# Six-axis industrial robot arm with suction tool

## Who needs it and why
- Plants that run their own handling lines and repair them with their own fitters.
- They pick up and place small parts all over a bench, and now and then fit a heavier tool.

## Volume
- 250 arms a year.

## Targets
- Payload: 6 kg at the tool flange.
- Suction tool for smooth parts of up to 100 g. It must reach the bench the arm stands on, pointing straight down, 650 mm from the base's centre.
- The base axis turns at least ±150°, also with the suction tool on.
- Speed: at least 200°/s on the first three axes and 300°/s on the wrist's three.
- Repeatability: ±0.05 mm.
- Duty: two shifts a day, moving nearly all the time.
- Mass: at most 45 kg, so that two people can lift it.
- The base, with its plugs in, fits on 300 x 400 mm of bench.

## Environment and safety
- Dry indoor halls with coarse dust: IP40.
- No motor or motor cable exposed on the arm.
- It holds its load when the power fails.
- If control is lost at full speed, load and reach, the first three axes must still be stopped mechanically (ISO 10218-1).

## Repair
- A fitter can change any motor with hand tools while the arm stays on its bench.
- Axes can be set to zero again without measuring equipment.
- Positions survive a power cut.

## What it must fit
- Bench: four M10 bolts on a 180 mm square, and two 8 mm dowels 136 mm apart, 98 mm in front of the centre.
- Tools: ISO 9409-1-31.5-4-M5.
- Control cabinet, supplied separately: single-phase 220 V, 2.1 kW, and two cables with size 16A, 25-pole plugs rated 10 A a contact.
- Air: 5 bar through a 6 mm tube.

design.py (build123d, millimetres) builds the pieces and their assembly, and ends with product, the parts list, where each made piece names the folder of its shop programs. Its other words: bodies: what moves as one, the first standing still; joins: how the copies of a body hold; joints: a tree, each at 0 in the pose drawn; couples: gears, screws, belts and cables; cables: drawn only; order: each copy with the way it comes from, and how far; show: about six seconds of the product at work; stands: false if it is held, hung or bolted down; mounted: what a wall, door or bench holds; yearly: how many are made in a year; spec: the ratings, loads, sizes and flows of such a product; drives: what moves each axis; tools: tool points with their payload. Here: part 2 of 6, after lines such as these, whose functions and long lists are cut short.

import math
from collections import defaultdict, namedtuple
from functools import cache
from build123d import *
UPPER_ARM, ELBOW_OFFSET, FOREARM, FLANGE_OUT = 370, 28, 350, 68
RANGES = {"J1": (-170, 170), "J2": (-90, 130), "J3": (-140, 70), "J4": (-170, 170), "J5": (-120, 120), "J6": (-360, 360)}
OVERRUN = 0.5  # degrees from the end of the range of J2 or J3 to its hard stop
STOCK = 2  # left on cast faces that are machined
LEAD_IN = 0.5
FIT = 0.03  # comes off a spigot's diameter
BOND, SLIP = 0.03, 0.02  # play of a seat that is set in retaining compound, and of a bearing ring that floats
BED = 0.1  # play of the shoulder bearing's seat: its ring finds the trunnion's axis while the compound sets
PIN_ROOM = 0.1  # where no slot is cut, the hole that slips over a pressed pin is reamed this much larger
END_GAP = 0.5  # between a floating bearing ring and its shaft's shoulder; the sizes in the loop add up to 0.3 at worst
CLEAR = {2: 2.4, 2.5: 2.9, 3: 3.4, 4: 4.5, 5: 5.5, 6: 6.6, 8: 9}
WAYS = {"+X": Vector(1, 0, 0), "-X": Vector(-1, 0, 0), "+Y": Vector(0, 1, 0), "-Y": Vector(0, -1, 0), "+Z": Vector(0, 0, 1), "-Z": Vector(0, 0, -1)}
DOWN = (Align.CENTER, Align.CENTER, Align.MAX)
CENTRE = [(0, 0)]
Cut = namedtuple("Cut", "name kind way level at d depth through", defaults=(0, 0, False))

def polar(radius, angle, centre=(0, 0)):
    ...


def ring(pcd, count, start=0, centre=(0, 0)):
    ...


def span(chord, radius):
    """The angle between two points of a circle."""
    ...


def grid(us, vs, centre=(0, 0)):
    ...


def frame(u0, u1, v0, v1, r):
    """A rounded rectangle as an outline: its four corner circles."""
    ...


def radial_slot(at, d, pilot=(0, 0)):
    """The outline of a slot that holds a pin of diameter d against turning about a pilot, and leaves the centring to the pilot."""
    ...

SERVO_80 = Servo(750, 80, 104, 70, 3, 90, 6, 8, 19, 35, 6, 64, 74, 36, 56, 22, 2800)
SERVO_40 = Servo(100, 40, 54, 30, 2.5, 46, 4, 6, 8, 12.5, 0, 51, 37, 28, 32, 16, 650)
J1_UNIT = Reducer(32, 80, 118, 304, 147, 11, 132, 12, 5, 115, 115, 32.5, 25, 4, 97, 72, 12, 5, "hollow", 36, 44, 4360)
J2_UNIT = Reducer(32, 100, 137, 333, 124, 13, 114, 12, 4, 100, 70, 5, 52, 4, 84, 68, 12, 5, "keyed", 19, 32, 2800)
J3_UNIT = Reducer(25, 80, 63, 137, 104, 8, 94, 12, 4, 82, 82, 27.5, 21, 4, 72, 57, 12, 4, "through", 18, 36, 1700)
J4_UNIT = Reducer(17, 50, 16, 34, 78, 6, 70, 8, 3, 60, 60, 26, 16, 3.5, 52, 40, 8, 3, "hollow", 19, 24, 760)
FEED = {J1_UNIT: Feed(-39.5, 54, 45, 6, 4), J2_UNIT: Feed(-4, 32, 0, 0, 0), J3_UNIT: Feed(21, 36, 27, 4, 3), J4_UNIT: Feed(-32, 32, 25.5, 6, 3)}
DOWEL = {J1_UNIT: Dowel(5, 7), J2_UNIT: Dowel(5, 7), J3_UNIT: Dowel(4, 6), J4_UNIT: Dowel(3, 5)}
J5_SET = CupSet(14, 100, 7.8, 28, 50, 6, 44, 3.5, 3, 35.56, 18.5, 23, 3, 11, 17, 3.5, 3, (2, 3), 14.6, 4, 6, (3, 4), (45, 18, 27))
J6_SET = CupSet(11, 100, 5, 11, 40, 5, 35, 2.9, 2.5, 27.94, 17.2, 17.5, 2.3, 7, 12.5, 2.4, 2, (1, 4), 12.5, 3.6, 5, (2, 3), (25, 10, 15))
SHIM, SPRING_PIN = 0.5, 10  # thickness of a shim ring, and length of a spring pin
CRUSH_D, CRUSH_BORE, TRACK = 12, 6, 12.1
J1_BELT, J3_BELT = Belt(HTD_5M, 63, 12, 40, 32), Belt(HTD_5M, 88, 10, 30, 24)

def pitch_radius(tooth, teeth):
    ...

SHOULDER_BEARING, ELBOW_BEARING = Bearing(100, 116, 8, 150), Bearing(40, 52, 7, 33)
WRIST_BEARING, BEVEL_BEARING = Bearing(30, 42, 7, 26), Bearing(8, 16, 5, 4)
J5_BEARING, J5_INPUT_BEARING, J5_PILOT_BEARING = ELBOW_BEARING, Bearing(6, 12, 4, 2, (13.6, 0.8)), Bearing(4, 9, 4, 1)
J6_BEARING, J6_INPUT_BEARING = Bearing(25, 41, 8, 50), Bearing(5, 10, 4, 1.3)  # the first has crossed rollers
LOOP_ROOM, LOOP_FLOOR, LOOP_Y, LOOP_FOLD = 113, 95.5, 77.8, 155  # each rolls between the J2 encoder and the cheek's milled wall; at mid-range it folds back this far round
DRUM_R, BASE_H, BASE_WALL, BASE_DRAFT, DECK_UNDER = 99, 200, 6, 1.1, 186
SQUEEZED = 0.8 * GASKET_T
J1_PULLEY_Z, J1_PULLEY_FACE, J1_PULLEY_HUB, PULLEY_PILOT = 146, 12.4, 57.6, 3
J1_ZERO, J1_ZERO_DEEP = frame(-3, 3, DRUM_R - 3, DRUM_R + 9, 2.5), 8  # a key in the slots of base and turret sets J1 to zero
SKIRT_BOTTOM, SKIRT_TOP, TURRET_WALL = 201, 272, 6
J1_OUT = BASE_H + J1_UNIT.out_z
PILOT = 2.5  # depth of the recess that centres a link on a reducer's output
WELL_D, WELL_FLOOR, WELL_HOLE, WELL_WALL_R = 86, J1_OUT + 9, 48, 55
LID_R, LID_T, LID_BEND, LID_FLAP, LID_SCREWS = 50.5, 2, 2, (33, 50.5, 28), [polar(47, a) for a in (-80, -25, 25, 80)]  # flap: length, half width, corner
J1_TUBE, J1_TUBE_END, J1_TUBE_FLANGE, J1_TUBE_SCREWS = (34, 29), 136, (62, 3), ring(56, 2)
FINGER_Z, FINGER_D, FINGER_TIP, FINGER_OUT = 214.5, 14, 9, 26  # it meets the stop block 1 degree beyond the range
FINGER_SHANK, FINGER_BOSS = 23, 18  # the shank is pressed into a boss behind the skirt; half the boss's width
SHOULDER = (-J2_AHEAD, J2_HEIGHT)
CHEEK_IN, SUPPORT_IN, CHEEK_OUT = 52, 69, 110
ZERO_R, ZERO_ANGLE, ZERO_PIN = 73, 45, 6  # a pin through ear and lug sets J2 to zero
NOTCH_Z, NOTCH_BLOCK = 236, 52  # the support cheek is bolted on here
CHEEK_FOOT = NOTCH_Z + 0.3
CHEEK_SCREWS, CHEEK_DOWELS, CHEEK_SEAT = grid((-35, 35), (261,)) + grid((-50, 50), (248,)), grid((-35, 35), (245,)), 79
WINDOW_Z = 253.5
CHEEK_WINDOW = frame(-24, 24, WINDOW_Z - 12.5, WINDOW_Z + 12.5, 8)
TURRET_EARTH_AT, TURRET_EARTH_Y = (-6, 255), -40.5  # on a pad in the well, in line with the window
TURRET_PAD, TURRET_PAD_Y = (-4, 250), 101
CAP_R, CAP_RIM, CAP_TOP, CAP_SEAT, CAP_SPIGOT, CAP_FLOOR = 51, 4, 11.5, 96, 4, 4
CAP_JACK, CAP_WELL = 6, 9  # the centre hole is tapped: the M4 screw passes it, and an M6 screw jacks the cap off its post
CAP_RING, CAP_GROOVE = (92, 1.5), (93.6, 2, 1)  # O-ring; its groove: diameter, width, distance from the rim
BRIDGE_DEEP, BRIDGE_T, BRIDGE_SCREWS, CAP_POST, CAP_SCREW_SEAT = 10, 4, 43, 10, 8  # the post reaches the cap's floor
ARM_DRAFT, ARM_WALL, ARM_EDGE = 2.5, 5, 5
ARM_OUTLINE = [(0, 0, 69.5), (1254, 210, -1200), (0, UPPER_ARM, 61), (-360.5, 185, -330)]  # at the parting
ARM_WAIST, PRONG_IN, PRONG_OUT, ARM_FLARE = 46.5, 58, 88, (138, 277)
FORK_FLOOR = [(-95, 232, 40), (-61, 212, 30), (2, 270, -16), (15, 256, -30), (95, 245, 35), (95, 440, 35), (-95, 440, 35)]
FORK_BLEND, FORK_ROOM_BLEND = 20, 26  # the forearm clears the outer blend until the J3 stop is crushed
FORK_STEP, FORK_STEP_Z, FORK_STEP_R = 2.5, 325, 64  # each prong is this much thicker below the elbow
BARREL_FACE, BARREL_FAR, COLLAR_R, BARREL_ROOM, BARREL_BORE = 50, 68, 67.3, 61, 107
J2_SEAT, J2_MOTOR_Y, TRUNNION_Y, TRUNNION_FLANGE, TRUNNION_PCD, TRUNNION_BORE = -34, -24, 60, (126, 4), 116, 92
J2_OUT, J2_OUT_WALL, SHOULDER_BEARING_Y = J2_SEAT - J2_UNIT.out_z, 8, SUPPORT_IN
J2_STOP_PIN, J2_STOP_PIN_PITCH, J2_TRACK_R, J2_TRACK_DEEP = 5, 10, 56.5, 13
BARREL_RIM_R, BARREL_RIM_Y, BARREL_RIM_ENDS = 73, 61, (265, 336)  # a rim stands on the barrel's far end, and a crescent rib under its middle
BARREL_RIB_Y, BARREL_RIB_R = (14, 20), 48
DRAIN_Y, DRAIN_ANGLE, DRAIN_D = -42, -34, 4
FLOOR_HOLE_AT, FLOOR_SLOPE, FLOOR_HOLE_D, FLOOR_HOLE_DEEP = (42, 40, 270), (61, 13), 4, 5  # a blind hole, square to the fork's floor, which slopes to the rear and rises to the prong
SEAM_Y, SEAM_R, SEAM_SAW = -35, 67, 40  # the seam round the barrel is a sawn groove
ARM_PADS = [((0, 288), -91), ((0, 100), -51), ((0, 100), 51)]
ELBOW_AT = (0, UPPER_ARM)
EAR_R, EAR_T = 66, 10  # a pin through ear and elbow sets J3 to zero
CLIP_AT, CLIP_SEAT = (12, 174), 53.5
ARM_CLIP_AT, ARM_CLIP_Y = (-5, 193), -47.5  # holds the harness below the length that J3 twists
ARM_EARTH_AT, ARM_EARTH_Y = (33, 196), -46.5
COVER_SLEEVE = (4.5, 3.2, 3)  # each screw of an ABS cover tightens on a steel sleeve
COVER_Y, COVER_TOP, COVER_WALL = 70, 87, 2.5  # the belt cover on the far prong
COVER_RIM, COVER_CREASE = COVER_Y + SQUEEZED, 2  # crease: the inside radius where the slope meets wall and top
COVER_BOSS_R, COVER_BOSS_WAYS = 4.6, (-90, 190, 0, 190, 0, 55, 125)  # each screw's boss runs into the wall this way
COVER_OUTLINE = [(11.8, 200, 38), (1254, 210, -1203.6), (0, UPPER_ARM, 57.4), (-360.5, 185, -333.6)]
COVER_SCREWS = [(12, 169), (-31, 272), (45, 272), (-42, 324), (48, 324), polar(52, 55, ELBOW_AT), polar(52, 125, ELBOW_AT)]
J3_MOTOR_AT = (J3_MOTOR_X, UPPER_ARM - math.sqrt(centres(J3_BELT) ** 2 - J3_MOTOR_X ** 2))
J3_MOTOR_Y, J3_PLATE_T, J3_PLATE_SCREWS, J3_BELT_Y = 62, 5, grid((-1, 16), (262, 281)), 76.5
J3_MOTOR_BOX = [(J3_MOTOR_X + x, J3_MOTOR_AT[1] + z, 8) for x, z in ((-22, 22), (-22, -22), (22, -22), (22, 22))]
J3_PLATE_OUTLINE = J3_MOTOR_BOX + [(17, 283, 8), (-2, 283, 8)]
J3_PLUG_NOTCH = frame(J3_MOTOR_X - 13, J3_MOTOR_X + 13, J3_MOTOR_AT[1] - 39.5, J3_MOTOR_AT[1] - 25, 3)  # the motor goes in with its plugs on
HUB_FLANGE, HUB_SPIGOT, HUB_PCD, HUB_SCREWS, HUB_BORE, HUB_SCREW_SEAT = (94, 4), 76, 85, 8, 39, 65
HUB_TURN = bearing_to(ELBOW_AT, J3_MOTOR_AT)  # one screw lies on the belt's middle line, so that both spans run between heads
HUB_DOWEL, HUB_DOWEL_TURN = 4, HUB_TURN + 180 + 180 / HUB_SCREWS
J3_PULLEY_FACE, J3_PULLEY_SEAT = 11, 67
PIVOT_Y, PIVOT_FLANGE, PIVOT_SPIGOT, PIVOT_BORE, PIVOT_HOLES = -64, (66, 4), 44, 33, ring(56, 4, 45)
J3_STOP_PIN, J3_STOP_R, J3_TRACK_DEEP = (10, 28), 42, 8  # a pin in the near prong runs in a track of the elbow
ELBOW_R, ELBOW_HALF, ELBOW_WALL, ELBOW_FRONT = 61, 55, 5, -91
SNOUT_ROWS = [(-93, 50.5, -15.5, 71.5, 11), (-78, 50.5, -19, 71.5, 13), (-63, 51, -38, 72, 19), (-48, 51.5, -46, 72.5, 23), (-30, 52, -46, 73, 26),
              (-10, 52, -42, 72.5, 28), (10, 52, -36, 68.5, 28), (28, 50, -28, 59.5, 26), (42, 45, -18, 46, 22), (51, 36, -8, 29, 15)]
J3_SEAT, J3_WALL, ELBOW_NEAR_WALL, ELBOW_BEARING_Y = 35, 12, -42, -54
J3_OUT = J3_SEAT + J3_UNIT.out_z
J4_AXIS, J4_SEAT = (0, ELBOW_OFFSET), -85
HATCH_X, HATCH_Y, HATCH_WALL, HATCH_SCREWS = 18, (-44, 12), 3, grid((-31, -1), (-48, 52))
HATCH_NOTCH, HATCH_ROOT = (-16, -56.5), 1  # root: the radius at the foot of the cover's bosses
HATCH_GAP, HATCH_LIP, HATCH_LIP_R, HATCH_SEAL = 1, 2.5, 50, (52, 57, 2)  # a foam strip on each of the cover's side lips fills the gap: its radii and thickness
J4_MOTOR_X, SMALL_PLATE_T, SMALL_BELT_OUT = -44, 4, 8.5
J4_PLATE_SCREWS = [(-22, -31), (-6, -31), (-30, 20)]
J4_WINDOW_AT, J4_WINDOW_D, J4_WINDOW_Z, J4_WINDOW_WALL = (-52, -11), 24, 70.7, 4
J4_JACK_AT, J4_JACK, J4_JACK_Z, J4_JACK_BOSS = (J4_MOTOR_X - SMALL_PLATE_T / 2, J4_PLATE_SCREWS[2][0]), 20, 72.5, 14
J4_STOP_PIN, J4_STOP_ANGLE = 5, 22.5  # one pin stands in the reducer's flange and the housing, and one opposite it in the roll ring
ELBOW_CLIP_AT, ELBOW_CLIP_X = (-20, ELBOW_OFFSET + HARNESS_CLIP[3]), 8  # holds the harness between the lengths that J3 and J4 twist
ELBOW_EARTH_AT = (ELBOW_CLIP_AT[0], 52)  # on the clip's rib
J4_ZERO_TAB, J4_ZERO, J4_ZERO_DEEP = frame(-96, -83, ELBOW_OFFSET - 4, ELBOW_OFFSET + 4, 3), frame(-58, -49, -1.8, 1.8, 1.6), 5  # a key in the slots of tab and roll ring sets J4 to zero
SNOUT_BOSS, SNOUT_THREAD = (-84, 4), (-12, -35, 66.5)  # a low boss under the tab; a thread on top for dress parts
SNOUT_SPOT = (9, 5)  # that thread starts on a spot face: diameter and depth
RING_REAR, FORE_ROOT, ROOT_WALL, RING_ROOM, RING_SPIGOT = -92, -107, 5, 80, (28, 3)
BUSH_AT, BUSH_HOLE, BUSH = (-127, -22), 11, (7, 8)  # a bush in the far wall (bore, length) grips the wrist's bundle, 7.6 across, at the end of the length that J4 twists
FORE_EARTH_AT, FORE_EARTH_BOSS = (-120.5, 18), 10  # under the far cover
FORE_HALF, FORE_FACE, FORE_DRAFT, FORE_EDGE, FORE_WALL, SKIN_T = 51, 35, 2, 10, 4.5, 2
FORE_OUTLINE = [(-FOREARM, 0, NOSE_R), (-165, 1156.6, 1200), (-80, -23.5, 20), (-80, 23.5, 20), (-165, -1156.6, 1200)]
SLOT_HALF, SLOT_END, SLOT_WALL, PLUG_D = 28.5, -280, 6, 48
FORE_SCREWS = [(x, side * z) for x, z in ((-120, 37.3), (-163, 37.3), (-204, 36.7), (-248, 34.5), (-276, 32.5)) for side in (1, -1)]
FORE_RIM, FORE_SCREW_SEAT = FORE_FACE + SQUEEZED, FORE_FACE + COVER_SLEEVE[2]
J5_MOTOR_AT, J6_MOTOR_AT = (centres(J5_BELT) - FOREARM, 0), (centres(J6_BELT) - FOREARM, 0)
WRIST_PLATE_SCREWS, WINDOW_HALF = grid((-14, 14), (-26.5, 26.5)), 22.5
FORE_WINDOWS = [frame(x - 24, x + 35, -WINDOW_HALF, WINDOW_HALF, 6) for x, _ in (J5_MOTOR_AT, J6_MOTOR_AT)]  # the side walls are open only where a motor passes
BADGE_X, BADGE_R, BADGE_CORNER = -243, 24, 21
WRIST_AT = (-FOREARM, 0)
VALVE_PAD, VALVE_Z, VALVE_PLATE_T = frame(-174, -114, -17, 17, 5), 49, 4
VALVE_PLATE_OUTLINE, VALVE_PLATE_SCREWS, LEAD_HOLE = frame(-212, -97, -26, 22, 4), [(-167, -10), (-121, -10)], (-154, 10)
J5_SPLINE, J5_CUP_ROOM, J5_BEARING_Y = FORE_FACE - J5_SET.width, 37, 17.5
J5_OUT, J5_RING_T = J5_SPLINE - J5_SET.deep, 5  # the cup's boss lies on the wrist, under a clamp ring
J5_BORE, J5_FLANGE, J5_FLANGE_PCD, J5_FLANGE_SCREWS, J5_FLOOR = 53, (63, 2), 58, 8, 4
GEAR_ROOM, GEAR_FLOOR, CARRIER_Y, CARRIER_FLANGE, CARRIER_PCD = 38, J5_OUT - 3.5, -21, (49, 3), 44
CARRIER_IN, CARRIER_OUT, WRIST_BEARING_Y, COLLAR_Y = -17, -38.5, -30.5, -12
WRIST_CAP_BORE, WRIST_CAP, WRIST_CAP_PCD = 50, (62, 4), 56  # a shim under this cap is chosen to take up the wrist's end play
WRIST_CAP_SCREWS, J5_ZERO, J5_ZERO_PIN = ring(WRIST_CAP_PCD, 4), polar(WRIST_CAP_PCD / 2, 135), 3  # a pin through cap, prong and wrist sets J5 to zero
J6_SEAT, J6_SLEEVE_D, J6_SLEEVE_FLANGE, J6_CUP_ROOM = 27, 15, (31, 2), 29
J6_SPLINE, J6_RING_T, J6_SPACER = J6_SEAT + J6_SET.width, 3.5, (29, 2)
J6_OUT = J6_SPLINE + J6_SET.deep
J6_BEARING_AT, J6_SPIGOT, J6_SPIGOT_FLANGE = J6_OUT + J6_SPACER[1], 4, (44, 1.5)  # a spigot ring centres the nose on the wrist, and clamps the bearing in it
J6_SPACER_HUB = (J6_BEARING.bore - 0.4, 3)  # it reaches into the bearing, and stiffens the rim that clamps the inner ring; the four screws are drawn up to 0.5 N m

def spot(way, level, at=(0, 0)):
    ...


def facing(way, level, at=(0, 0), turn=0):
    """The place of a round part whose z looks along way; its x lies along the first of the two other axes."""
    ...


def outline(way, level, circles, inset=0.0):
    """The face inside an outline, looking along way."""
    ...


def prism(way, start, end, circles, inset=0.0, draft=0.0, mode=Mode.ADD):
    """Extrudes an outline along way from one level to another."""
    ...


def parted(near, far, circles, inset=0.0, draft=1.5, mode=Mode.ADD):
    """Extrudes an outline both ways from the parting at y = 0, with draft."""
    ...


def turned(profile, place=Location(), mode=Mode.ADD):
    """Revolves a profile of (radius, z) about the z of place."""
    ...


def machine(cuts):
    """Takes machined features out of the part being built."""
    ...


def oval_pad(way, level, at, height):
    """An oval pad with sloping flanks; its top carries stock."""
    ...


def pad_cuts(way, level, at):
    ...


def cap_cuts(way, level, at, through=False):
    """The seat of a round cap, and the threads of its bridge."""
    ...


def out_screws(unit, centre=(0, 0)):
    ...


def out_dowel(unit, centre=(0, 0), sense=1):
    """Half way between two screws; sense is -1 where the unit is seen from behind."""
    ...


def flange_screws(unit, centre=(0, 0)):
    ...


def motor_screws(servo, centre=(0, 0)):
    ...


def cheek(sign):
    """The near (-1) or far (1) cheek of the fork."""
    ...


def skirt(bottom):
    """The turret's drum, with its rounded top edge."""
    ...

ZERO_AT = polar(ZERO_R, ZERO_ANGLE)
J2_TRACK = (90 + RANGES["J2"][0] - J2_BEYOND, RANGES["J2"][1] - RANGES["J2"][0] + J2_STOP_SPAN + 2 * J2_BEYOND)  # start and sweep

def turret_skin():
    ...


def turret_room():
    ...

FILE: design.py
TURRET_CUTS = [
    Cut("Rim of the skirt", "face", "-Z", SKIRT_BOTTOM, CENTRE, 2 * DRUM_R + 6),
    Cut("Hub", "face", "-Z", J1_OUT - PILOT, CENTRE, 2 * WELL_WALL_R + 6),
    Cut("Pilot on the J1 output", "seat", "-Z", J1_OUT - PILOT, CENTRE, J1_UNIT.out_d, PILOT),
    Cut("Bore for the cable tube", "pocket", "-Z", J1_OUT, CENTRE, WELL_HOLE, 12),
    Cut("Floor of the well", "back", "-Z", WELL_FLOOR, CENTRE, WELL_D - 3, 4),
    Cut("J1 output holes", "drill", "-Z", J1_OUT, out_screws(J1_UNIT), CLEAR[J1_UNIT.out_screw], 9, True),
    Cut("J1 dowel slot", "pocket", "-Z", J1_OUT, radial_slot(*out_dowel(J1_UNIT), DOWEL[J1_UNIT].d), 0, 9.3),
    Cut("J1 zero slot", "pocket", "-Z", SKIRT_BOTTOM, J1_ZERO, 0, J1_ZERO_DEEP),
    Cut("Cable tube threads", "tap", "-Z", J1_OUT, J1_TUBE_SCREWS, 3, 9, True),
    Cut("Notch for the support cheek", "face", "+Y", SUPPORT_IN, frame(-100, 100, NOTCH_Z, 290, 10), 0, 32),
    Cut("Room for the J2 reducer", "pocket", "+Y", -CHEEK_IN, [SHOULDER], J2_UNIT.body + 4, -J2_OUT - PILOT - CHEEK_IN),
    Cut("Pilot on the J2 output", "seat", "+Y", J2_OUT + PILOT, [SHOULDER], J2_UNIT.out_d, PILOT),
    Cut("Track of the J2 stop", "groove", "+Y", -CHEEK_IN, [(*SHOULDER, J2_TRACK_R, *J2_TRACK)], TRACK, J2_TRACK_DEEP),
    Cut("Earth thread", "tap", "+Y", TURRET_EARTH_Y, [TURRET_EARTH_AT], 5, 8.5),
    Cut("Support cheek threads", "tap", "+Y", SUPPORT_IN, CHEEK_SCREWS, 6, 12.5),
    Cut("Support cheek dowel holes", "ream", "+Y", SUPPORT_IN, CHEEK_DOWELS, 6, 10),
    *cap_cuts("-Y", -CHEEK_OUT, SHOULDER),
    Cut("Seat of the J2 output screws", "pocket", "-Y", BRIDGE_DEEP - CHEEK_OUT, [SHOULDER], 79, CHEEK_OUT - BRIDGE_DEEP + J2_OUT - J2_OUT_WALL),
    Cut("J2 output holes", "drill", "-Y", J2_OUT - J2_OUT_WALL, out_screws(J2_UNIT, SHOULDER), CLEAR[J2_UNIT.out_screw], J2_OUT_WALL, True),
    Cut("J2 dowel hole", "ream", "-Y", J2_OUT - J2_OUT_WALL, out_dowel(J2_UNIT, SHOULDER), DOWEL[J2_UNIT].d + PIN_ROOM, J2_OUT_WALL, True),
    Cut("J2 zero hole", "ream", "-Y", -CHEEK_IN - EAR_T, [polar(ZERO_R, ZERO_ANGLE, SHOULDER)], ZERO_PIN, EAR_T, True),
    *pad_cuts("-Y", -TURRET_PAD_Y, TURRET_PAD),
    Cut("Stop finger hole", "ream", "-X", -DRUM_R, [(0, FINGER_Z)], FINGER_D, FINGER_SHANK, True),
    Cut("Lid threads", "tap", "+Z", SKIRT_TOP, LID_SCREWS, 3, 7)]


def make_turret():
    with BuildPart() as turret:
        add(turret_skin())
        add(turret_room(), mode=Mode.SUBTRACT)
        machine(TURRET_CUTS)
    return turret.part


@cache
def cheek_skin():
    with BuildPart() as skin:
        add(skirt(NOTCH_Z - 8))
        add(cheek(1))
        prism("+Y", SUPPORT_IN - STOCK, 130, frame(-130, 130, NOTCH_Z - STOCK, 450, 3), draft=2, mode=Mode.INTERSECT)
    return skin.part


@cache
def cheek_room():
    with BuildPart() as room:
        prism("+Y", SUPPORT_IN - STOCK - 1, LOOP_FLOOR - STOCK, [(*SHOULDER, LOOP_ROOM / 2 - STOCK)])
        prism("+Y", SUPPORT_IN - STOCK - 1, SUPPORT_IN + 19, CHEEK_WINDOW)  # way of the harness
        prism("+Y", SUPPORT_IN + 5, LOOP_FLOOR - STOCK, frame(-7, 7, WINDOW_Z - 10, 290, 5))
        prism("+Y", SUPPORT_IN + SHOULDER_BEARING.width - 1, LOOP_FLOOR, [(-6, 277, 7), (6, 277, 7), (6, 309, 10), (-22, 300, 10)])
        prism("+Y", 90, CHEEK_OUT + STOCK, [(*SHOULDER, 38.5)])
    return room.part


CHEEK_CUTS = [
    Cut("Inner face", "face", "-Y", SUPPORT_IN, frame(-115, 110, 215, 440, 10)),
    Cut("Foot", "face", "-Y", DRUM_R + 1, frame(-100, 100, NOTCH_Z - 24, CHEEK_FOOT, 10), 0, 34),
    Cut("Bearing seat", "seat", "-Y", SUPPORT_IN, [SHOULDER], SHOULDER_BEARING.od + BED, SHOULDER_BEARING.width),
    Cut("Room for the rolling loops", "pocket", "-Y", SUPPORT_IN + SHOULDER_BEARING.width, [SHOULDER], LOOP_ROOM, LOOP_FLOOR - SUPPORT_IN - SHOULDER_BEARING.width),
    Cut("Dowel hole", "ream", "-Y", SUPPORT_IN, CHEEK_DOWELS[:1], 6, 10),
    Cut("Dowel slot", "pocket", "-Y", SUPPORT_IN, radial_slot(CHEEK_DOWELS[1], 6, CHEEK_DOWELS[0]), 0, 9),
    *cap_cuts("+Y", CHEEK_OUT, SHOULDER, True),
    Cut("Screw seats", "face", "+Y", CHEEK_SEAT, CHEEK_SCREWS, 11.5, 22),
    Cut("Screw holes", "drill", "-Y", SUPPORT_IN, CHEEK_SCREWS, CLEAR[6], CHEEK_SEAT - SUPPORT_IN, True)]


def make_support_cheek():  # the far cheek is bolted on, so that the shoulder drive can go in
    with BuildPart() as cheek:
        add(cheek_skin())
        add(cheek_room(), mode=Mode.SUBTRACT)
        machine(CHEEK_CUTS)
    return cheek.part


def arm_blank(inset):
    """The upper arm before its fork is opened: the side outline, narrowed to the waist, with round edges."""
    low, high = ARM_FLARE
    waist = [(0, -110, ARM_WAIST), (ARM_WAIST + 260, low - 38, -260), (PRONG_OUT - 150, high + 22, 150), (PRONG_OUT - 20, 480, 20)]
    with BuildPart() as blank:
        parted(-PRONG_OUT - 4, PRONG_OUT + 4, ARM_OUTLINE, inset, ARM_DRAFT)
        prism("+X", -100, 100, waist + [(-y, z, r) for y, z, r in waist[:0:-1]], inset, mode=Mode.INTERSECT)
        sides = [face for face in blank.faces() if abs(face.normal_at().Y) > 0.9]
        fillet([edge for edge in blank.edges() if sum(edge in face.edges() for face in sides) == 1], ARM_EDGE - inset / 5)
    return blank.part


@cache
def fork_gap(grow=0.0):
    half = PRONG_IN + grow - FORK_STEP * (not grow)
    with BuildPart() as gap:
        prism("+Y", -half, half, FORK_FLOOR, -grow)
        fillet([edge for face in gap.faces().filter_by(Axis.Y) for edge in face.edges()], FORK_ROOM_BLEND + grow if grow else FORK_BLEND)
        if not grow:  # the wider room of the elbow
            prism("+Y", -PRONG_IN, PRONG_IN, frame(-90, 90, FORK_STEP_Z, UPPER_ARM + 90, 3))
            prism("+Y", -PRONG_IN, PRONG_IN, [(*ELBOW_AT, FORK_STEP_R)])
    return gap.part


@cache
def arm_skin():
    ear = [(0, UPPER_ARM + EAR_R - 3, 11), (-13, UPPER_ARM + 51, 4), (13, UPPER_ARM + 51, 4)]
    lug = [(*ZERO_AT, 7), (14, 55, 7), (55, 18, 7)]
    with BuildPart() as skin:
        add(arm_blank(0))
        prism("-Y", -36, -BARREL_FACE - STOCK, [(0, 0, COLLAR_R)], draft=2)
        prism("+Y", 36, BARREL_FAR + STOCK, [(0, 0, COLLAR_R + 0.3)], draft=1.5)
        prism("-Y", -30, -BARREL_FACE - STOCK, lug, draft=2)
        first, last = [(*polar(BARREL_RIM_R - 9.8, angle), 10) for angle in BARREL_RIM_ENDS]
        prism("+Y", BARREL_RIM_Y, BARREL_FAR + STOCK, [(0, 0, COLLAR_R - 2), first, (0, 0, BARREL_RIM_R), last], draft=1.5)
        prism("+Y", *BARREL_RIB_Y, [(0, 0, COLLAR_R - 1), (0, BARREL_RIB_R - BARREL_RIM_R, BARREL_RIB_R)], draft=5)
        split(bisect_by=Plane.XZ.offset(-COVER_Y - STOCK), keep=Keep.TOP)
        prism("+Y", 40, COVER_Y + STOCK, [(COVER_OUTLINE[0][0], z, COVER_OUTLINE[0][2] + 2.2) for z in (COVER_OUTLINE[0][1], 232)], draft=ARM_DRAFT)
        prism("-Y", -PRONG_IN + 2, -PRONG_IN - EAR_T, ear, draft=4)
        prism("-Y", -PRONG_OUT + 1, -PRONG_OUT - STOCK, [(*ELBOW_AT, CAP_R + 0.5)], draft=10)
        prism("+X", CLIP_SEAT, CLIP_SEAT + 5, frame(-38, 38, CLIP_AT[1] - 8, CLIP_AT[1] + 8, 3), draft=-30, mode=Mode.SUBTRACT)  # flat for the air tube's clip
        for at, y in ARM_PADS:
            oval_pad("-Y" if y < 0 else "+Y", y, at, 6)
    return skin.part


@cache
def arm_room():
    with BuildPart() as room:
        add(arm_blank(ARM_WALL))
        add(fork_gap(ARM_WALL + 3), mode=Mode.SUBTRACT)
        split(bisect_by=Plane.XZ.offset(-J3_MOTOR_Y + 12), keep=Keep.TOP)
        prism("+Y", -60, 60, [(0, 0, BARREL_ROOM + 7.5)], mode=Mode.SUBTRACT)
        turned([(0, -J2_MOTOR_Y - STOCK), (BARREL_BORE / 2 - STOCK, -J2_MOTOR_Y - STOCK), (BARREL_BORE / 2 - STOCK, 20.5), (BARREL_ROOM - 3, 20.5), (BARREL_ROOM, 17.5), (BARREL_ROOM + 2.5, 0), (BARREL_ROOM, -38),
                (BARREL_BORE / 2 - STOCK, -46), (BARREL_BORE / 2 - STOCK, -BARREL_FAR - STOCK), (0, -BARREL_FAR - STOCK)], facing("-Y", 0))
        prism("+Z", 40, 80, frame(-34, 36, -17, 34, 10))  # throat from the barrel into the arm
        prism("-Y", 0, J2_SEAT - STOCK, [(0, 0, J2_UNIT.spigot / 2 - STOCK)])
        prism("-Y", J2_SEAT - STOCK, -BARREL_FACE - STOCK, [(0, 0, J2_UNIT.od / 2 - STOCK)])
        prism("+Y", 30, COVER_Y + STOCK, J3_MOTOR_BOX, -2.5)  # window for the J3 motor
        prism("+Y", 30, COVER_Y + STOCK, J3_PLUG_NOTCH)
        prism("+Y", -10, 30, [(x, z, 15) for x, z in [polar(23.3, a, J3_MOTOR_AT) for a in (45, 135, 225, 315)]])
        prism("-Y", -75, -PRONG_OUT - STOCK, [(*ELBOW_AT, CAP_SEAT / 2 - STOCK)])
        prism("-Y", -50, -70, [(*ELBOW_AT, PIVOT_SPIGOT / 2 - STOCK)])
        prism("+Y", 50, COVER_Y + STOCK, [(*ELBOW_AT, HUB_SPIGOT / 2 - STOCK)])
        for side in (-1, 1):  # bosses of the cap's bridge
            prism("-Y", -60, BRIDGE_DEEP - PRONG_OUT - STOCK, [(side * (BRIDGE_SCREWS + 1.5), UPPER_ARM, 5), (side * 60, UPPER_ARM, 7)], mode=Mode.SUBTRACT)
        for (x, z), y in ARM_PADS:  # bosses behind the pads
            prism("-Y" if y < 0 else "+Y", y - math.copysign(11.5, y), y, frame(x - 17, x + 17, z - 6.5, z + 6.5, 6), mode=Mode.SUBTRACT)
        prism("+X", 42, 60, [(*CLIP_AT, 6)], mode=Mode.SUBTRACT)
        for at, y in ((ARM_CLIP_AT, ARM_CLIP_Y), (ARM_EARTH_AT, ARM_EARTH_Y)):
            prism("-Y", y, y - 15, [(*at, 6)], draft=-5, mode=Mode.SUBTRACT)
        prism("-Y", -60, BRIDGE_DEEP - PRONG_OUT - STOCK, [(0, UPPER_ARM + J3_STOP_R, 9), (0, UPPER_ARM + 57, 11)], mode=Mode.SUBTRACT)  # boss of the J3 stop pin
    return room.part


ARM_CUTS = [
    Cut("Near face of the barrel", "face", "-Y", -BARREL_FACE, [(0, 0, 74), (*ZERO_AT, 12)]),
    Cut("Seam round the barrel", "groove", "-Y", SEAM_Y, [(0, 0, SEAM_R + SEAM_SAW / 2, 175, 190)], SEAM_SAW, 0.5),
    Cut("Room and face for the J2 reducer", "pocket", "-Y", -BARREL_FACE, CENTRE, J2_UNIT.od + 1, BARREL_FACE + J2_SEAT),
    Cut("Pilot of the J2 reducer", "seat", "-Y", J2_SEAT, CENTRE, J2_UNIT.spigot, J2_UNIT.depth),
    Cut("Face for the J2 motor", "back", "-Y", J2_MOTOR_Y, CENTRE, BARREL_BORE, 4),
    Cut("J2 reducer threads", "tap", "-Y", J2_SEAT, flange_screws(J2_UNIT), J2_UNIT.screw, 10.2),
    Cut("J2 motor threads", "tap", "-Y", J2_SEAT, motor_screws(SERVO_80), SERVO_80.screw, J2_MOTOR_Y - J2_SEAT, True),
    Cut("J2 zero hole", "ream", "-Y", -BARREL_FACE, [ZERO_AT], ZERO_PIN, 5.5),
    *cap_cuts("-Y", -PRONG_OUT, ELBOW_AT),
    Cut("Seat of the elbow trunnion", "face", "-Y", PIVOT_Y, [ELBOW_AT], PIVOT_FLANGE[0] + 1, 20),
    Cut("Bore for the elbow trunnion", "seat", "-Y", PIVOT_Y, [ELBOW_AT], PIVOT_SPIGOT, 7),
    Cut("Elbow trunnion threads", "tap", "-Y", PIVOT_Y, [(x, UPPER_ARM + z) for x, z in PIVOT_HOLES], 4, 6, True),
    Cut("J3 stop pin hole", "ream", "-Y", BRIDGE_DEEP - PRONG_OUT, [(0, UPPER_ARM + J3_STOP_R)], J3_STOP_PIN[0], PRONG_OUT - BRIDGE_DEEP - PRONG_IN, True),
    Cut("J3 zero hole", "ream", "-Y", -PRONG_IN - EAR_T, [(0, UPPER_ARM + EAR_R)], ZERO_PIN, EAR_T, True),
    Cut("Far face of the barrel", "face", "+Y", BARREL_FAR, CENTRE, 2 * BARREL_RIM_R + 4),
    Cut("Seat of the shoulder trunnion", "seat", "+Y", BARREL_FAR, CENTRE, TRUNNION_FLANGE[0], BARREL_FAR - TRUNNION_Y),
    Cut("Way for the J2 motor", "pocket", "+Y", TRUNNION_Y, CENTRE, BARREL_BORE, 20),
    Cut("Pilot of the J2 motor", "seat", "+Y", J2_MOTOR_Y, CENTRE, SERVO_80.pilot, J2_MOTOR_Y - J2_SEAT + STOCK + 0.5),  # one bore centres motor and reducer
    Cut("Shoulder trunnion threads", "tap", "+Y", TRUNNION_Y, ring(TRUNNION_PCD, 6), 4, 9.5),
    Cut("Face for the belt cover", "face", "+Y", COVER_Y, frame(-75, 75, 150, 445, 10)),
    Cut("Recess for the J3 motor plate", "pocket", "+Y", COVER_Y, [(x, z, r + 2.4) for x, z, r in J3_PLATE_OUTLINE], 0, COVER_Y - J3_MOTOR_Y),
    Cut("Recess for the drive hub", "pocket", "+Y", COVER_Y, [ELBOW_AT], HUB_FLANGE[0] + 1, HUB_FLANGE[1]),
    Cut("Bore for the drive hub", "seat", "+Y", COVER_Y - HUB_FLANGE[1], [ELBOW_AT], HUB_SPIGOT, 9),
    Cut("Drive hub threads", "tap", "+Y", COVER_Y - HUB_FLANGE[1], ring(HUB_PCD, HUB_SCREWS, HUB_TURN, ELBOW_AT), 4, 8, True),
    Cut("Drive hub dowel hole", "ream", "+Y", COVER_Y - HUB_FLANGE[1], [polar(HUB_PCD / 2, HUB_DOWEL_TURN, ELBOW_AT)], HUB_DOWEL, 8, True),
    Cut("Harness clip thread", "tap", "+Y", ARM_CLIP_Y, [ARM_CLIP_AT], 4, 7.5),
    Cut("Earth thread", "tap", "+Y", ARM_EARTH_Y, [ARM_EARTH_AT], 5, 8.5),
    Cut("J3 motor plate threads", "tap", "+Y", J3_MOTOR_Y, J3_PLATE_SCREWS, 5, 9.5),
    Cut("Belt cover threads", "tap", "+Y", COVER_Y, COVER_SCREWS, 3, 8),
    *[cut for at, y in ARM_PADS for cut in pad_cuts("-Y" if y < 0 else "+Y", y, at)],
    Cut("Tube clip thread", "tap", "+X", CLIP_SEAT, [CLIP_AT], 4, 7)]
DRAIN, DRAIN_DEEP = Rot(0, -DRAIN_ANGLE, 0) * facing("+X", COLLAR_R + 0.5, (DRAIN_Y, 0)), 6.5
FLOOR_HOLE = Pos(*FLOOR_HOLE_AT) * Rot(0, FLOOR_SLOPE[0], 0) * Rot(FLOOR_SLOPE[1], 0, 0) * Pos(0, 0, 0.5)
SLANTED_HOLES = [(DRAIN, DRAIN_D, DRAIN_DEEP), (FLOOR_HOLE, FLOOR_HOLE_D, FLOOR_HOLE_DEEP)]


def make_upper_arm():
    with BuildPart() as arm:
        add(arm_skin())
        add(fork_gap(), mode=Mode.SUBTRACT)
        add(arm_room(), mode=Mode.SUBTRACT)
        machine(ARM_CUTS)
        for place, d, deep in SLANTED_HOLES:
            with Locations(place):
                Cylinder(d / 2, deep, align=DOWN, mode=Mode.SUBTRACT)
    return arm.part


def crowned(half, bottom, top, r):
    """A section with round corners, whose top and bottom fall away from the parting."""
    fall = (half - r) * math.tan(math.radians(FORE_DRAFT))
    return [(r - half, bottom + r + fall, r), (0, bottom + 60, 60), (half - r, bottom + r + fall, r), (half - r, top - r - fall, r), (0, top - 60, 60), (r - half, top - r - fall, r)]

def snout(inset, first=0):
    return loft([outline("+X", x - inset * (x > 20), crowned(*section), inset) for x, *section in SNOUT_ROWS[first:]])


def elbow_drum(inset):
    end, r = ELBOW_HALF + STOCK, ELBOW_R - inset
    turned([(0, -end), (r - 2.6, -end), (r, 0), (r - 2.6, end), (0, end)], facing("+Y", 0, turn=180))


@cache
def elbow_skin():
    with BuildPart() as skin:
        elbow_drum(0)
        snout(0)
        prism("-Y", -20, -ELBOW_HALF + 1, [(0, EAR_R, 6.4), (-9, ELBOW_R - 8, 3), (9, ELBOW_R - 8, 3)], draft=1.5)  # lug of the zero hole
        with BuildPart(mode=Mode.PRIVATE) as tab:
            prism("-Y", 4 - FORE_HALF, -FORE_HALF - 1.5, J4_ZERO_TAB, draft=5)
            split(bisect_by=Plane.YZ.offset(ELBOW_FRONT - STOCK), keep=Keep.TOP)
        add(tab.part)
        prism("-Y", 4 - FORE_HALF, -FORE_HALF - 0.7, [(*SNOUT_BOSS, 5)], draft=15)
    return skin.part


@cache
def elbow_hollow():
    with BuildPart() as hollow:
        snout(ELBOW_WALL, 1)
        add(Solid.make_cylinder(ELBOW_R - ELBOW_WALL - 2, 120, Plane(facing("+Y", -60, turn=180))))
        prism("+X", -73, 80, frame(ELBOW_NEAR_WALL, J3_SEAT - J3_WALL, -80, 90, 3), mode=Mode.INTERSECT)
    return hollow.part


@cache
def elbow_room():
    with BuildPart() as room:
        add(elbow_hollow())
        for y, z in J4_PLATE_SCREWS:  # bosses of the J4 motor plate
            prism("+X", -80, J4_MOTOR_X - SMALL_PLATE_T + STOCK, [(y, z, 5), (y - 14 * (z > 0), z - 14 * (z < 0), 5)], mode=Mode.SUBTRACT)
        with BuildPart(mode=Mode.PRIVATE) as rib:  # the cover's far seal bears on it
            prism("+Y", HATCH_Y[1] - STOCK, J3_SEAT, frame(HATCH_X - 4, ELBOW_R, -70, 80, 3))
            prism("+Y", 0, J3_SEAT, [(0, 0, HATCH_LIP_R)], mode=Mode.SUBTRACT)
        add(rib.part, mode=Mode.SUBTRACT)
        prism("+X", ELBOW_CLIP_X - 12, ELBOW_CLIP_X, [(*ELBOW_CLIP_AT, 5), (ELBOW_CLIP_AT[0], 68, 6)], mode=Mode.SUBTRACT)
        prism("+Z", SNOUT_THREAD[2] - 14, SNOUT_THREAD[2] + 4, [(*SNOUT_THREAD[:2], 7)], mode=Mode.SUBTRACT)
        prism("+Z", J4_JACK_Z - J4_JACK_BOSS, J4_JACK_Z, [(*J4_JACK_AT, 5)], mode=Mode.SUBTRACT)
        prism("+X", HATCH_X + STOCK, ELBOW_R + 15, frame(HATCH_Y[0] + STOCK, HATCH_Y[1] - STOCK, -75, 85, 3))
        for y, z in HATCH_SCREWS:  # bosses of the cover
            prism("+X", HATCH_X - 12, HATCH_X + STOCK, [(y, z, 4.5), (y, z + math.copysign(16, z), 4.5)], mode=Mode.SUBTRACT)
        prism("-Y", -20, -50, [(0, EAR_R + 1, 7)], mode=Mode.SUBTRACT)  # round the zero hole
        prism("+X", ELBOW_FRONT - STOCK, -57, [(*J4_AXIS, J4_UNIT.body / 2 - STOCK)])
        prism("+Y", -ELBOW_HALF - STOCK, 0, [(0, 0, ELBOW_BEARING.od / 2 - 2 - STOCK)])
        prism("+Y", 20, J3_SEAT + STOCK, [(0, 0, J3_UNIT.body / 2 - STOCK)])
        prism("+Y", J3_SEAT + STOCK, ELBOW_HALF + STOCK, [(0, 0, J3_UNIT.od / 2 - STOCK)])
    return room.part


J3_BEYOND = OVERRUN + span((J3_STOP_PIN[0] + CRUSH_D) / 2, J3_STOP_R)
J3_TRACK = (90 - RANGES["J3"][1] - J3_BEYOND, RANGES["J3"][1] - RANGES["J3"][0] + 2 * J3_BEYOND)  # start and sweep
J3_TRACK_ENDS = [polar(J3_STOP_R, angle) for angle in (J3_TRACK[0], sum(J3_TRACK))]
ELBOW_CUTS = [
    Cut("Far face", "face", "+Y", ELBOW_HALF, CENTRE, 124),
    Cut("Room for the J3 reducer's flange", "pocket", "+Y", ELBOW_HALF, CENTRE, J3_UNIT.od + 1, ELBOW_HALF - J3_SEAT),
    Cut("J3 reducer seat", "seat", "+Y", J3_SEAT, CENTRE, J3_UNIT.body, J3_WALL + 1),
    Cut("J3 reducer threads", "tap", "+Y", J3_SEAT, flange_screws(J3_UNIT), J3_UNIT.screw, J3_WALL, True),
    Cut("Near face", "face", "-Y", -ELBOW_HALF, CENTRE, 124),
    Cut("Bearing seat", "seat", "-Y", -ELBOW_HALF, CENTRE, ELBOW_BEARING.od + BOND, ELBOW_BEARING.width + 1),
    Cut("Way of the harness", "pocket", "-Y", ELBOW_BEARING_Y + ELBOW_BEARING.width, CENTRE, ELBOW_BEARING.od - 4, 5.5),
    Cut("Track of the J3 stop", "groove", "-Y", -ELBOW_HALF, [(0, 0, J3_STOP_R, *J3_TRACK)], TRACK, J3_TRACK_DEEP),
    Cut("J3 zero hole", "ream", "-Y", -ELBOW_HALF + 1, [(0, EAR_R)], ZERO_PIN, 10),
    Cut("Front face", "face", "-X", ELBOW_FRONT, [J4_AXIS], 130),
    Cut("Room for the J4 reducer's flange", "pocket", "-X", ELBOW_FRONT, [J4_AXIS], J4_UNIT.od + 0.5, J4_SEAT - ELBOW_FRONT),
    Cut("J4 reducer seat", "seat", "-X", J4_SEAT, [J4_AXIS], J4_UNIT.body, J4_UNIT.depth + 2),
    Cut("J4 reducer threads", "tap", "-X", J4_SEAT, ring(J4_UNIT.pcd, J4_UNIT.count, 0, J4_AXIS), J4_UNIT.screw, 7),
    Cut("J4 stop pin hole", "ream", "-X", J4_SEAT, [polar(J4_UNIT.pcd / 2, -J4_STOP_ANGLE, J4_AXIS)], J4_STOP_PIN, 7),
    Cut("J4 zero slot", "pocket", "-X", ELBOW_FRONT, [(y, ELBOW_OFFSET + z, r) for y, z, r in J4_ZERO], 0, J4_ZERO_DEEP),
    Cut("Spot face for dress parts", "face", "+Z", SNOUT_THREAD[2], [SNOUT_THREAD[:2]], *SNOUT_SPOT),
    Cut("Thread for dress parts", "tap", "+Z", SNOUT_THREAD[2], [SNOUT_THREAD[:2]], 6, 7.5),
    Cut("Seat of the window's plug", "face", "+Z", J4_WINDOW_Z, [J4_WINDOW_AT], J4_WINDOW_D + 6, 3),
    Cut("Belt window", "pocket", "+Z", J4_WINDOW_Z, [J4_WINDOW_AT], J4_WINDOW_D, J4_WINDOW_WALL + 2),
    Cut("Jack screw thread", "tap", "+Z", J4_JACK_Z, [J4_JACK_AT], 4, J4_JACK_BOSS, True),
    Cut("Hatch", "face", "+X", HATCH_X, frame(*HATCH_Y, -78, 88, 9), 0, 46),
    Cut("Notch for lifting the cover", "pocket", "+X", HATCH_X, [(HATCH_NOTCH[0], HATCH_NOTCH[1] - 7)], 20, 0.8),  # also clears the cover's gate
    Cut("Seats of the J4 motor plate", "face", "+X", J4_MOTOR_X - SMALL_PLATE_T, frame(-39.5, 7, -41, 31, 10.5), 0, 20),
    Cut("Harness clip thread", "tap", "+X", ELBOW_CLIP_X, [ELBOW_CLIP_AT], 4, 7.5),
    Cut("Earth thread", "tap", "+X", ELBOW_CLIP_X, [ELBOW_EARTH_AT], 5, 8.5),
    Cut("J4 motor plate threads", "tap", "+X", J4_MOTOR_X - SMALL_PLATE_T, J4_PLATE_SCREWS, 3, 6),
    Cut("Cover threads", "tap", "+X", HATCH_X, HATCH_SCREWS, 3, 8)]


def make_elbow_housing():
    with BuildPart() as housing:
        add(elbow_skin())
        add(elbow_room(), mode=Mode.SUBTRACT)
        machine(ELBOW_CUTS)
    return housing.part


@cache
def fore_blank(inset=0.0):
    """The whole forearm with its covers on, running on past its root."""
    with BuildPart() as blank:
        parted(inset - FORE_HALF, FORE_HALF - inset, FORE_OUTLINE, inset, FORE_DRAFT)
        fillet([edge for face in blank.faces().filter_by(Axis.Y) for edge in face.edges()], FORE_EDGE - inset)
    return blank.part


@cache
def fore_skin():
    with BuildPart() as skin:
        parted(-FORE_FACE - STOCK, FORE_FACE + STOCK, FORE_OUTLINE, draft=FORE_DRAFT)
        parted(-50, 50, frame(-420, FORE_ROOT + STOCK + 1, -70, 70, 5), mode=Mode.INTERSECT)
        parted(VALVE_PAD[0][1] - 5, VALVE_PAD[2][1] + 5, frame(VALVE_PAD[0][0] - 5, VALVE_PAD[1][0] + 5, 39, VALVE_Z + STOCK, 2), draft=3)
    return skin.part


@cache
def fore_room():
    side = FORE_FACE + STOCK
    with BuildPart() as room:
        prism("+Y", FORE_WALL - FORE_FACE, FORE_FACE - FORE_WALL, FORE_OUTLINE, FORE_WALL + 1)
        prism("+Y", -side, side, frame(SLOT_END + SLOT_WALL, FORE_ROOT - ROOT_WALL - STOCK, -60, 60, 3), mode=Mode.INTERSECT)
        for x, z in FORE_SCREWS:  # ribs for the cover screws
            prism("+Y", -side, side, [(x, z, 4.5), (x, z * 1.3, 6)], mode=Mode.SUBTRACT)
        for (x0, _), way, sign in ((J5_MOTOR_AT, "+Y", 1), (J6_MOTOR_AT, "-Y", -1)):  # ledges for the motor plates
            for z in (-1, 1):
                prism(way, sign * (FORE_FACE - 10), sign * side, frame(x0 - 19, x0 + 19, *sorted((z * WINDOW_HALF, z * 50)), 4), mode=Mode.SUBTRACT)
        prism("+Y", FORE_FACE - FORE_EARTH_BOSS, side, [(*FORE_EARTH_AT, 5.5), (FORE_ROOT, FORE_EARTH_AT[1], 5.5)], mode=Mode.SUBTRACT)
        for window in FORE_WINDOWS:
            prism("+Y", -side, side, window)
        prism("+X", SLOT_END - STOCK - 1, SLOT_END + SLOT_WALL + 1, [(0, 0, PLUG_D / 2 - STOCK)])
        prism("+Z", -60, 60, frame(-420, SLOT_END - STOCK, STOCK - SLOT_HALF, SLOT_HALF - STOCK, 3))
        prism("+Y", -side, side, [(*WRIST_AT, WRIST_CAP_BORE / 2 - STOCK)])
    return room.part


FORE_CUTS = [
    *[cut for way, sign, motor, bore, pcd, count, screw in (("+Y", 1, J5_MOTOR_AT, J5_BORE, J5_FLANGE_PCD, J5_FLANGE_SCREWS, 2.5),
                                                            ("-Y", -1, J6_MOTOR_AT, WRIST_CAP_BORE, WRIST_CAP_PCD, len(WRIST_CAP_SCREWS), 3)) for cut in (
        Cut("Side face", "face", way, sign * FORE_FACE, frame(-400, -90, -58, 62, 10)),
        Cut("J5 bore", "seat", way, sign * FORE_FACE, [WRIST_AT], bore, FORE_FACE - SLOT_HALF + STOCK + 1),
        Cut("J5 flange threads", "tap", way, sign * FORE_FACE, ring(pcd, count, 0, WRIST_AT), screw, FORE_FACE - SLOT_HALF + STOCK, True),
        Cut("Motor plate threads", "tap", way, sign * FORE_FACE, [(motor[0] + x, z) for x, z in WRIST_PLATE_SCREWS], 3, 6),
        Cut("Cover threads", "tap", way, sign * FORE_FACE, FORE_SCREWS, 3, 7))],
    Cut("Hole for the clamp bush", "drill", "+Y", FORE_FACE, [BUSH_AT], BUSH_HOLE, FORE_WALL + 1, True),
    Cut("Earth thread", "tap", "+Y", FORE_FACE, [FORE_EARTH_AT], 5, FORE_EARTH_BOSS, True),
    Cut("J5 zero hole", "ream", "-Y", -FORE_FACE, [(J5_ZERO[0] - FOREARM, J5_ZERO[1])], J5_ZERO_PIN, FORE_FACE - SLOT_HALF + STOCK, True),
    Cut("Root face", "face", "+X", FORE_ROOT, frame(-50, 50, -60, 60, 10)),
    Cut("Pilot on the roll ring", "seat", "+X", FORE_ROOT, CENTRE, RING_SPIGOT[0], ROOT_WALL + STOCK + 1),
    Cut("Seat of the J4 output screws", "back", "+X", FORE_ROOT - ROOT_WALL, CENTRE, J4_UNIT.out_pcd + 7, 4),
    Cut("J4 dowel hole", "ream", "+X", FORE_ROOT, out_dowel(J4_UNIT, sense=-1), DOWEL[J4_UNIT].d, ROOT_WALL, True),
    Cut("J4 output holes", "drill", "+X", FORE_ROOT, out_screws(J4_UNIT), CLEAR[J4_UNIT.out_screw], ROOT_WALL, True),
    Cut("Fork", "face", "-X", SLOT_END, frame(-SLOT_HALF, SLOT_HALF, -56, 56, 10.5), 0, 108),
    Cut("Way for the driver", "pocket", "-X", SLOT_END, CENTRE, PLUG_D, SLOT_WALL + 1),
    Cut("Valve pad", "face", "+Z", VALVE_Z, frame(-190, -100, -30, 30, 10)),
    Cut("Valve plate threads", "tap", "+Z", VALVE_Z, VALVE_PLATE_SCREWS, 4, 6.5),
    Cut("Hole for the valve's lead", "drill", "+Z", VALVE_Z, [LEAD_HOLE], 6, 12, True)]


def make_forearm():
    with BuildPart() as forearm:
        add(fore_skin())
        add(fore_room(), mode=Mode.SUBTRACT)
        machine(FORE_CUTS)
    return forearm.part


# ================================================================ covers
def cap_dome(wall=0.0):
    """The outside of a round cap, from its rim to its crown."""
    with BuildLine(Plane.XZ) as line:
        Polyline((0, CAP_TOP - wall), (0, -wall), (CAP_R - wall, -wall), (CAP_R - wall, CAP_RIM - 2.5 - wall / 2))
        TangentArc((CAP_R - wall, CAP_RIM - 2.5 - wall / 2), (CAP_R - 2.5 - wall, CAP_RIM + 0.5 - wall), tangent=(0, 1))
        TangentArc((0, CAP_TOP - wall), (CAP_R - 2.5 - wall, CAP_RIM + 0.5 - wall), tangent=(1, 0))
    return Face(line.wire())


CAP_HOLLOW = [(0, CAP_FLOOR), (26, CAP_FLOOR), (44.5, 1.5), (44.5, -CAP_SPIGOT)]


@cache
def make_cap():
    spigot, (groove, width, gap) = CAP_SEAT / 2 - 0.05, CAP_GROOVE
    with BuildPart() as cap:
        revolve(cap_dome(), Axis.Z)
        turned([(0, 0), (spigot, 0), (spigot, -gap), (groove / 2, -gap), (groove / 2, -gap - width), (spigot, -gap - width), (spigot, LEAD_IN - CAP_SPIGOT), (spigot - LEAD_IN, -CAP_SPIGOT), (0, -CAP_SPIGOT)])
        turned(CAP_HOLLOW + [(0, -CAP_SPIGOT)], mode=Mode.SUBTRACT)
        with Locations((0, 0, CAP_TOP)):
            CounterBoreHole(CAP_JACK / 2, CAP_WELL / 2, CAP_TOP - CAP_SCREW_SEAT)
    return cap.part


def screw_wells(way, level, points, floor, deep):
    """Drafted wells for the heads of a moulded cover's M3 screws, and the holes that grip their sleeves."""
    with BuildPart(mode=Mode.PRIVATE) as well:
        turned([(0, -floor), (COVER_SLEEVE[0] / 2 - 0.04, -floor), (COVER_SLEEVE[0] / 2, 0), (3, 0), (3 + deep * math.tan(math.radians(1)), deep), (0, deep)])
    with Locations(*[facing(way, level, at, 17) for at in points]):
        add(well.part, mode=Mode.SUBTRACT)


def off_rim(edges, way, rim):
    """Those of a cover's edges that rise from its rim, or lie above it."""
    return [edge for edge in edges if (edge @ 0.5 - spot(way, rim)).dot(WAYS[way]) > 0.01]


def rooted_boss(room, way, rim, top, circles, root):
    """Leaves a screw boss standing in a cover's room, and rounds its root."""
    prism(way, rim, top, circles, draft=-1, mode=Mode.SUBTRACT)
    fillet(off_rim(room.edges(Select.NEW), way, rim), root)


def belt_cover_pan(shell, inset):
    """Its lower end slopes down to the rim."""
    prism("+Y", COVER_RIM, COVER_TOP - inset, COVER_OUTLINE, inset, ARM_DRAFT)
    fillet(shell.faces().sort_by(Axis.Y)[-1].edges(), 9 - inset)
    loft([outline("+Y", COVER_RIM, [(12, 203, 44), (*ELBOW_AT, 64)], 1.4 * inset), outline("+Y", COVER_TOP + 3, [(*J3_MOTOR_AT, 21), (*ELBOW_AT, 59)], 1.4 * inset)], mode=Mode.INTERSECT)


def belt_cover_dome(inset):
    revolve(facing("+Y", COVER_TOP - 2, ELBOW_AT) * cap_dome(inset).scale(0.92), Axis(facing("+Y", 0, ELBOW_AT)))


@cache
def belt_cover_room():
    with BuildPart() as room:
        belt_cover_pan(room, COVER_WALL)
        fillet(off_rim(room.edges(Select.NEW), "+Y", COVER_RIM), COVER_CREASE)
        for at, way in zip(COVER_SCREWS, COVER_BOSS_WAYS):
            rooted_boss(room, "+Y", COVER_RIM, COVER_TOP + 5, [(*at, COVER_BOSS_R), (*polar(10, way, at), COVER_BOSS_R)], COVER_WALL / 2)
        belt_cover_dome(COVER_WALL)
    return room.part


def make_belt_cover():
    with BuildPart() as cover:
        belt_cover_pan(cover, 0)
        belt_cover_dome(0)
        add(belt_cover_room(), mode=Mode.SUBTRACT)
        screw_wells("+Y", COVER_Y + COVER_SLEEVE[2], COVER_SCREWS, COVER_SLEEVE[2] - SQUEEZED, 24)
    return cover.part


def trim_to_hatch(inset=0.0):
    prism("+X", HATCH_X, ELBOW_R + 5, frame(*HATCH_Y, -80, 90, 5), HATCH_GAP + inset, 0.7, Mode.INTERSECT)


@cache
def elbow_cover_room():
    with BuildPart() as room:
        elbow_drum(HATCH_WALL)
        snout(HATCH_WALL)
        trim_to_hatch(HATCH_LIP)
        fillet(off_rim([edge for face in room.faces() if abs(face.normal_at().Y) > 0.99 for edge in face.edges()], "+X", HATCH_X), HATCH_WALL / 2)
        prism("+Y", *HATCH_Y, [(0, 0, HATCH_LIP_R)])
        trim_to_hatch()
        for y, z in HATCH_SCREWS:  # the lower bosses run into the wall
            rooted_boss(room, "+X", HATCH_X, ELBOW_R, [(y, z, COVER_BOSS_R)] + [(y, z - 10, COVER_BOSS_R)] * (z < 0), HATCH_ROOT)
    return room.part


def make_elbow_cover():
    with BuildPart() as cover:
        add(elbow_skin())
        trim_to_hatch()
        add(elbow_cover_room(), mode=Mode.SUBTRACT)
        screw_wells("+X", HATCH_X + COVER_SLEEVE[2], HATCH_SCREWS, COVER_SLEEVE[2], 30)
    return cover.part


@cache
def fore_cover_skin():
    with BuildPart() as skin:
        add(fore_blank())
        prism("-Y", -FORE_RIM, -60, frame(-420, FORE_ROOT - 0.4, -70, 70, 5), draft=1, mode=Mode.INTERSECT)
        prism("-Y", 1 - FORE_HALF, -FORE_HALF - 0.6, [(BADGE_X, 0, BADGE_R + 0.5)], draft=20)
        for at in grid((-BADGE_CORNER, BADGE_CORNER), (-BADGE_CORNER, BADGE_CORNER), (BADGE_X, 0)):
            prism("-Y", 1 - FORE_HALF, -FORE_HALF - 0.6, [(*at, 3.8), ((at[0] + 2 * BADGE_X) / 3 + (at[0] - BADGE_X) / 4, at[1] * 7 / 12, 6)], draft=20)
            prism("-Y", -FORE_HALF, -FORE_HALF - 1.4, [(*at, 2.2)], draft=20)
    return skin.part


@cache
def fore_cover_room():
    with BuildPart() as room:
        add(fore_blank(SKIN_T))
        prism("-Y", -FORE_RIM, -60, frame(-420, FORE_ROOT - 0.4 - SKIN_T, -70, 70, 5), draft=1, mode=Mode.INTERSECT)
        fillet(off_rim(room.faces().sort_by(Axis.X)[-1].edges(), "-Y", -FORE_RIM), SKIN_T / 2)
        for x, z in FORE_SCREWS:
            rooted_boss(room, "-Y", -FORE_RIM, -FORE_HALF, [(x, z, 4.4), (x, z * 1.3, 4.4)], SKIN_T / 2)
    return room.part


def make_forearm_cover():
    with BuildPart() as cover:
        add(fore_cover_skin())
        add(fore_cover_room(), mode=Mode.SUBTRACT)
        screw_wells("-Y", -FORE_SCREW_SEAT, FORE_SCREWS, FORE_SCREW_SEAT - FORE_RIM, 14)
    return cover.part


# ================================================================ turned and milled pieces; z is the axis of the round ones
def pulley_radii(tooth, teeth):
    """Over the teeth, and to the centre of a groove's round bottom."""
    tip = pitch_radius(tooth, teeth) - tooth.land
    return tip, tip - tooth.depth + tooth.radius


def groove_flank(tooth, teeth, off=0.0):
    """One side of the groove on +x, off clear of the metal: the end of its round bottom, the end of its flank, the end of its tip radius, and that radius's centre."""
    tip, centre = pulley_radii(tooth, teeth)
    along, inward = Vector(polar(1, tooth.flank)), Vector(polar(1, tooth.flank + 90))
    foot = Vector(centre, 0) + inward * (tooth.radius + tooth.tip)
    corner = foot + along * (math.sqrt(foot.dot(along) ** 2 - foot.length ** 2 + (tip - tooth.tip) ** 2) - foot.dot(along))
    points = foot - inward * (tooth.tip + off), corner - inward * (tooth.tip + off), corner.normalized() * (tip + off), corner
    return [(point.X, point.Y) for point in points]


def cut_teeth(tooth, teeth, z0, z1):
    tip = pulley_radii(tooth, teeth)[0]
    low, high, end, _ = groove_flank(tooth, teeth)
    with BuildSketch(mode=Mode.PRIVATE) as groove:
        with BuildLine():
            flank = [Line(low, high), RadiusArc(high, end, -tooth.tip), Line(end, (tip + 1, end[1]))]
            mirror(flank, Plane.XZ)
            ThreePointArc(low, (tip - tooth.depth, 0), (low[0], -low[1]))
            Line((tip + 1, end[1]), (tip + 1, -end[1]))
        make_face()
    with BuildSketch(Plane.XY.offset(z0)) as grooves:
        with PolarLocations(0, teeth):
            add(groove.sketch)
    extrude(grooves.sketch, amount=z1 - z0, dir=(0, 0, 1), mode=Mode.SUBTRACT)


def tip_d(belt):
    return round(2 * pulley_radii(belt.tooth, belt.driven)[0], 2)


def feed_screws(unit):
    return ring(FEED[unit].pcd, FEED[unit].count)


J1_PULLEY_GRIP = BASE_H + FEED[J1_UNIT].end - J1_PULLEY_Z
J3_PULLEY_HUB = J3_BELT_Y - J3_PULLEY_FACE / 2 - J3_OUT
HUB_LENGTH = COVER_Y - J3_OUT + PILOT
PIVOT_SHOULDER, PIVOT_END = ELBOW_BEARING_Y - END_GAP - PIVOT_Y, ELBOW_BEARING_Y + ELBOW_BEARING.width - PIVOT_Y
TRUNNION_SHOULDER, TRUNNION_END = SHOULDER_BEARING_Y - END_GAP - TRUNNION_Y, SHOULDER_BEARING_Y + SHOULDER_BEARING.width - TRUNNION_Y
CARRIER_SEAT = CARRIER_IN - CARRIER_Y
SHAFT_START, SHAFT_END = 4.5, FORE_FACE + SERVO_40.shaft_l
WRIST_CAP_SPIGOT = FORE_FACE + WRIST_BEARING_Y
WRIST_CAP_LIP = WRIST_BEARING.width + SHIM - WRIST_CAP_SPIGOT
J5_BEARING_END, J5_FLOOR_Y, J5_COVER_TOP = J5_BEARING_Y + J5_BEARING.width, J5_SPLINE - J5_FLOOR, FORE_FACE + J5_INPUT_BEARING.width
J5_RING_Y = J5_OUT + J5_SET.boss_t
J5_RING_TOP, J5_HUB_END = J5_RING_Y + J5_RING_T, J5_SPLINE - J5_SET.hub_l
J5_PILOT_Y = J5_RING_TOP - J5_PILOT_BEARING.width
J6_SLEEVE_START, J6_HUB_END, J6_RING_AT = SHIM - COLLAR_Y, J6_SPLINE + J6_SET.hub_l, J6_OUT - J6_SET.boss_t
J6_BEARINGS_AT = (J6_SLEEVE_START, J6_SEAT - J6_INPUT_BEARING.width)
J6_SPACER_END = J6_BEARING_AT + J6_SPACER_HUB[1]
STEPS = {
    "J1 pulley": ([(tip_d(J1_BELT), 0, J1_PULLEY_FACE), (J1_PULLEY_HUB, J1_PULLEY_FACE, J1_PULLEY_GRIP + PULLEY_PILOT)],
                  [(J1_UNIT.bore + 1, 0, J1_PULLEY_GRIP, LEAD_IN), (FEED[J1_UNIT].d, J1_PULLEY_GRIP, J1_PULLEY_GRIP + PULLEY_PILOT, 0, 0.3)]),
    "J3 pulley": ([(J3_UNIT.bore - FIT, -PULLEY_PILOT, 0, LEAD_IN), (FEED[J3_UNIT].d, 0, J3_PULLEY_HUB), (tip_d(J3_BELT), J3_PULLEY_HUB, J3_PULLEY_HUB + J3_PULLEY_FACE)],
                  [(12, -PULLEY_PILOT, J3_PULLEY_HUB + J3_PULLEY_FACE)]),
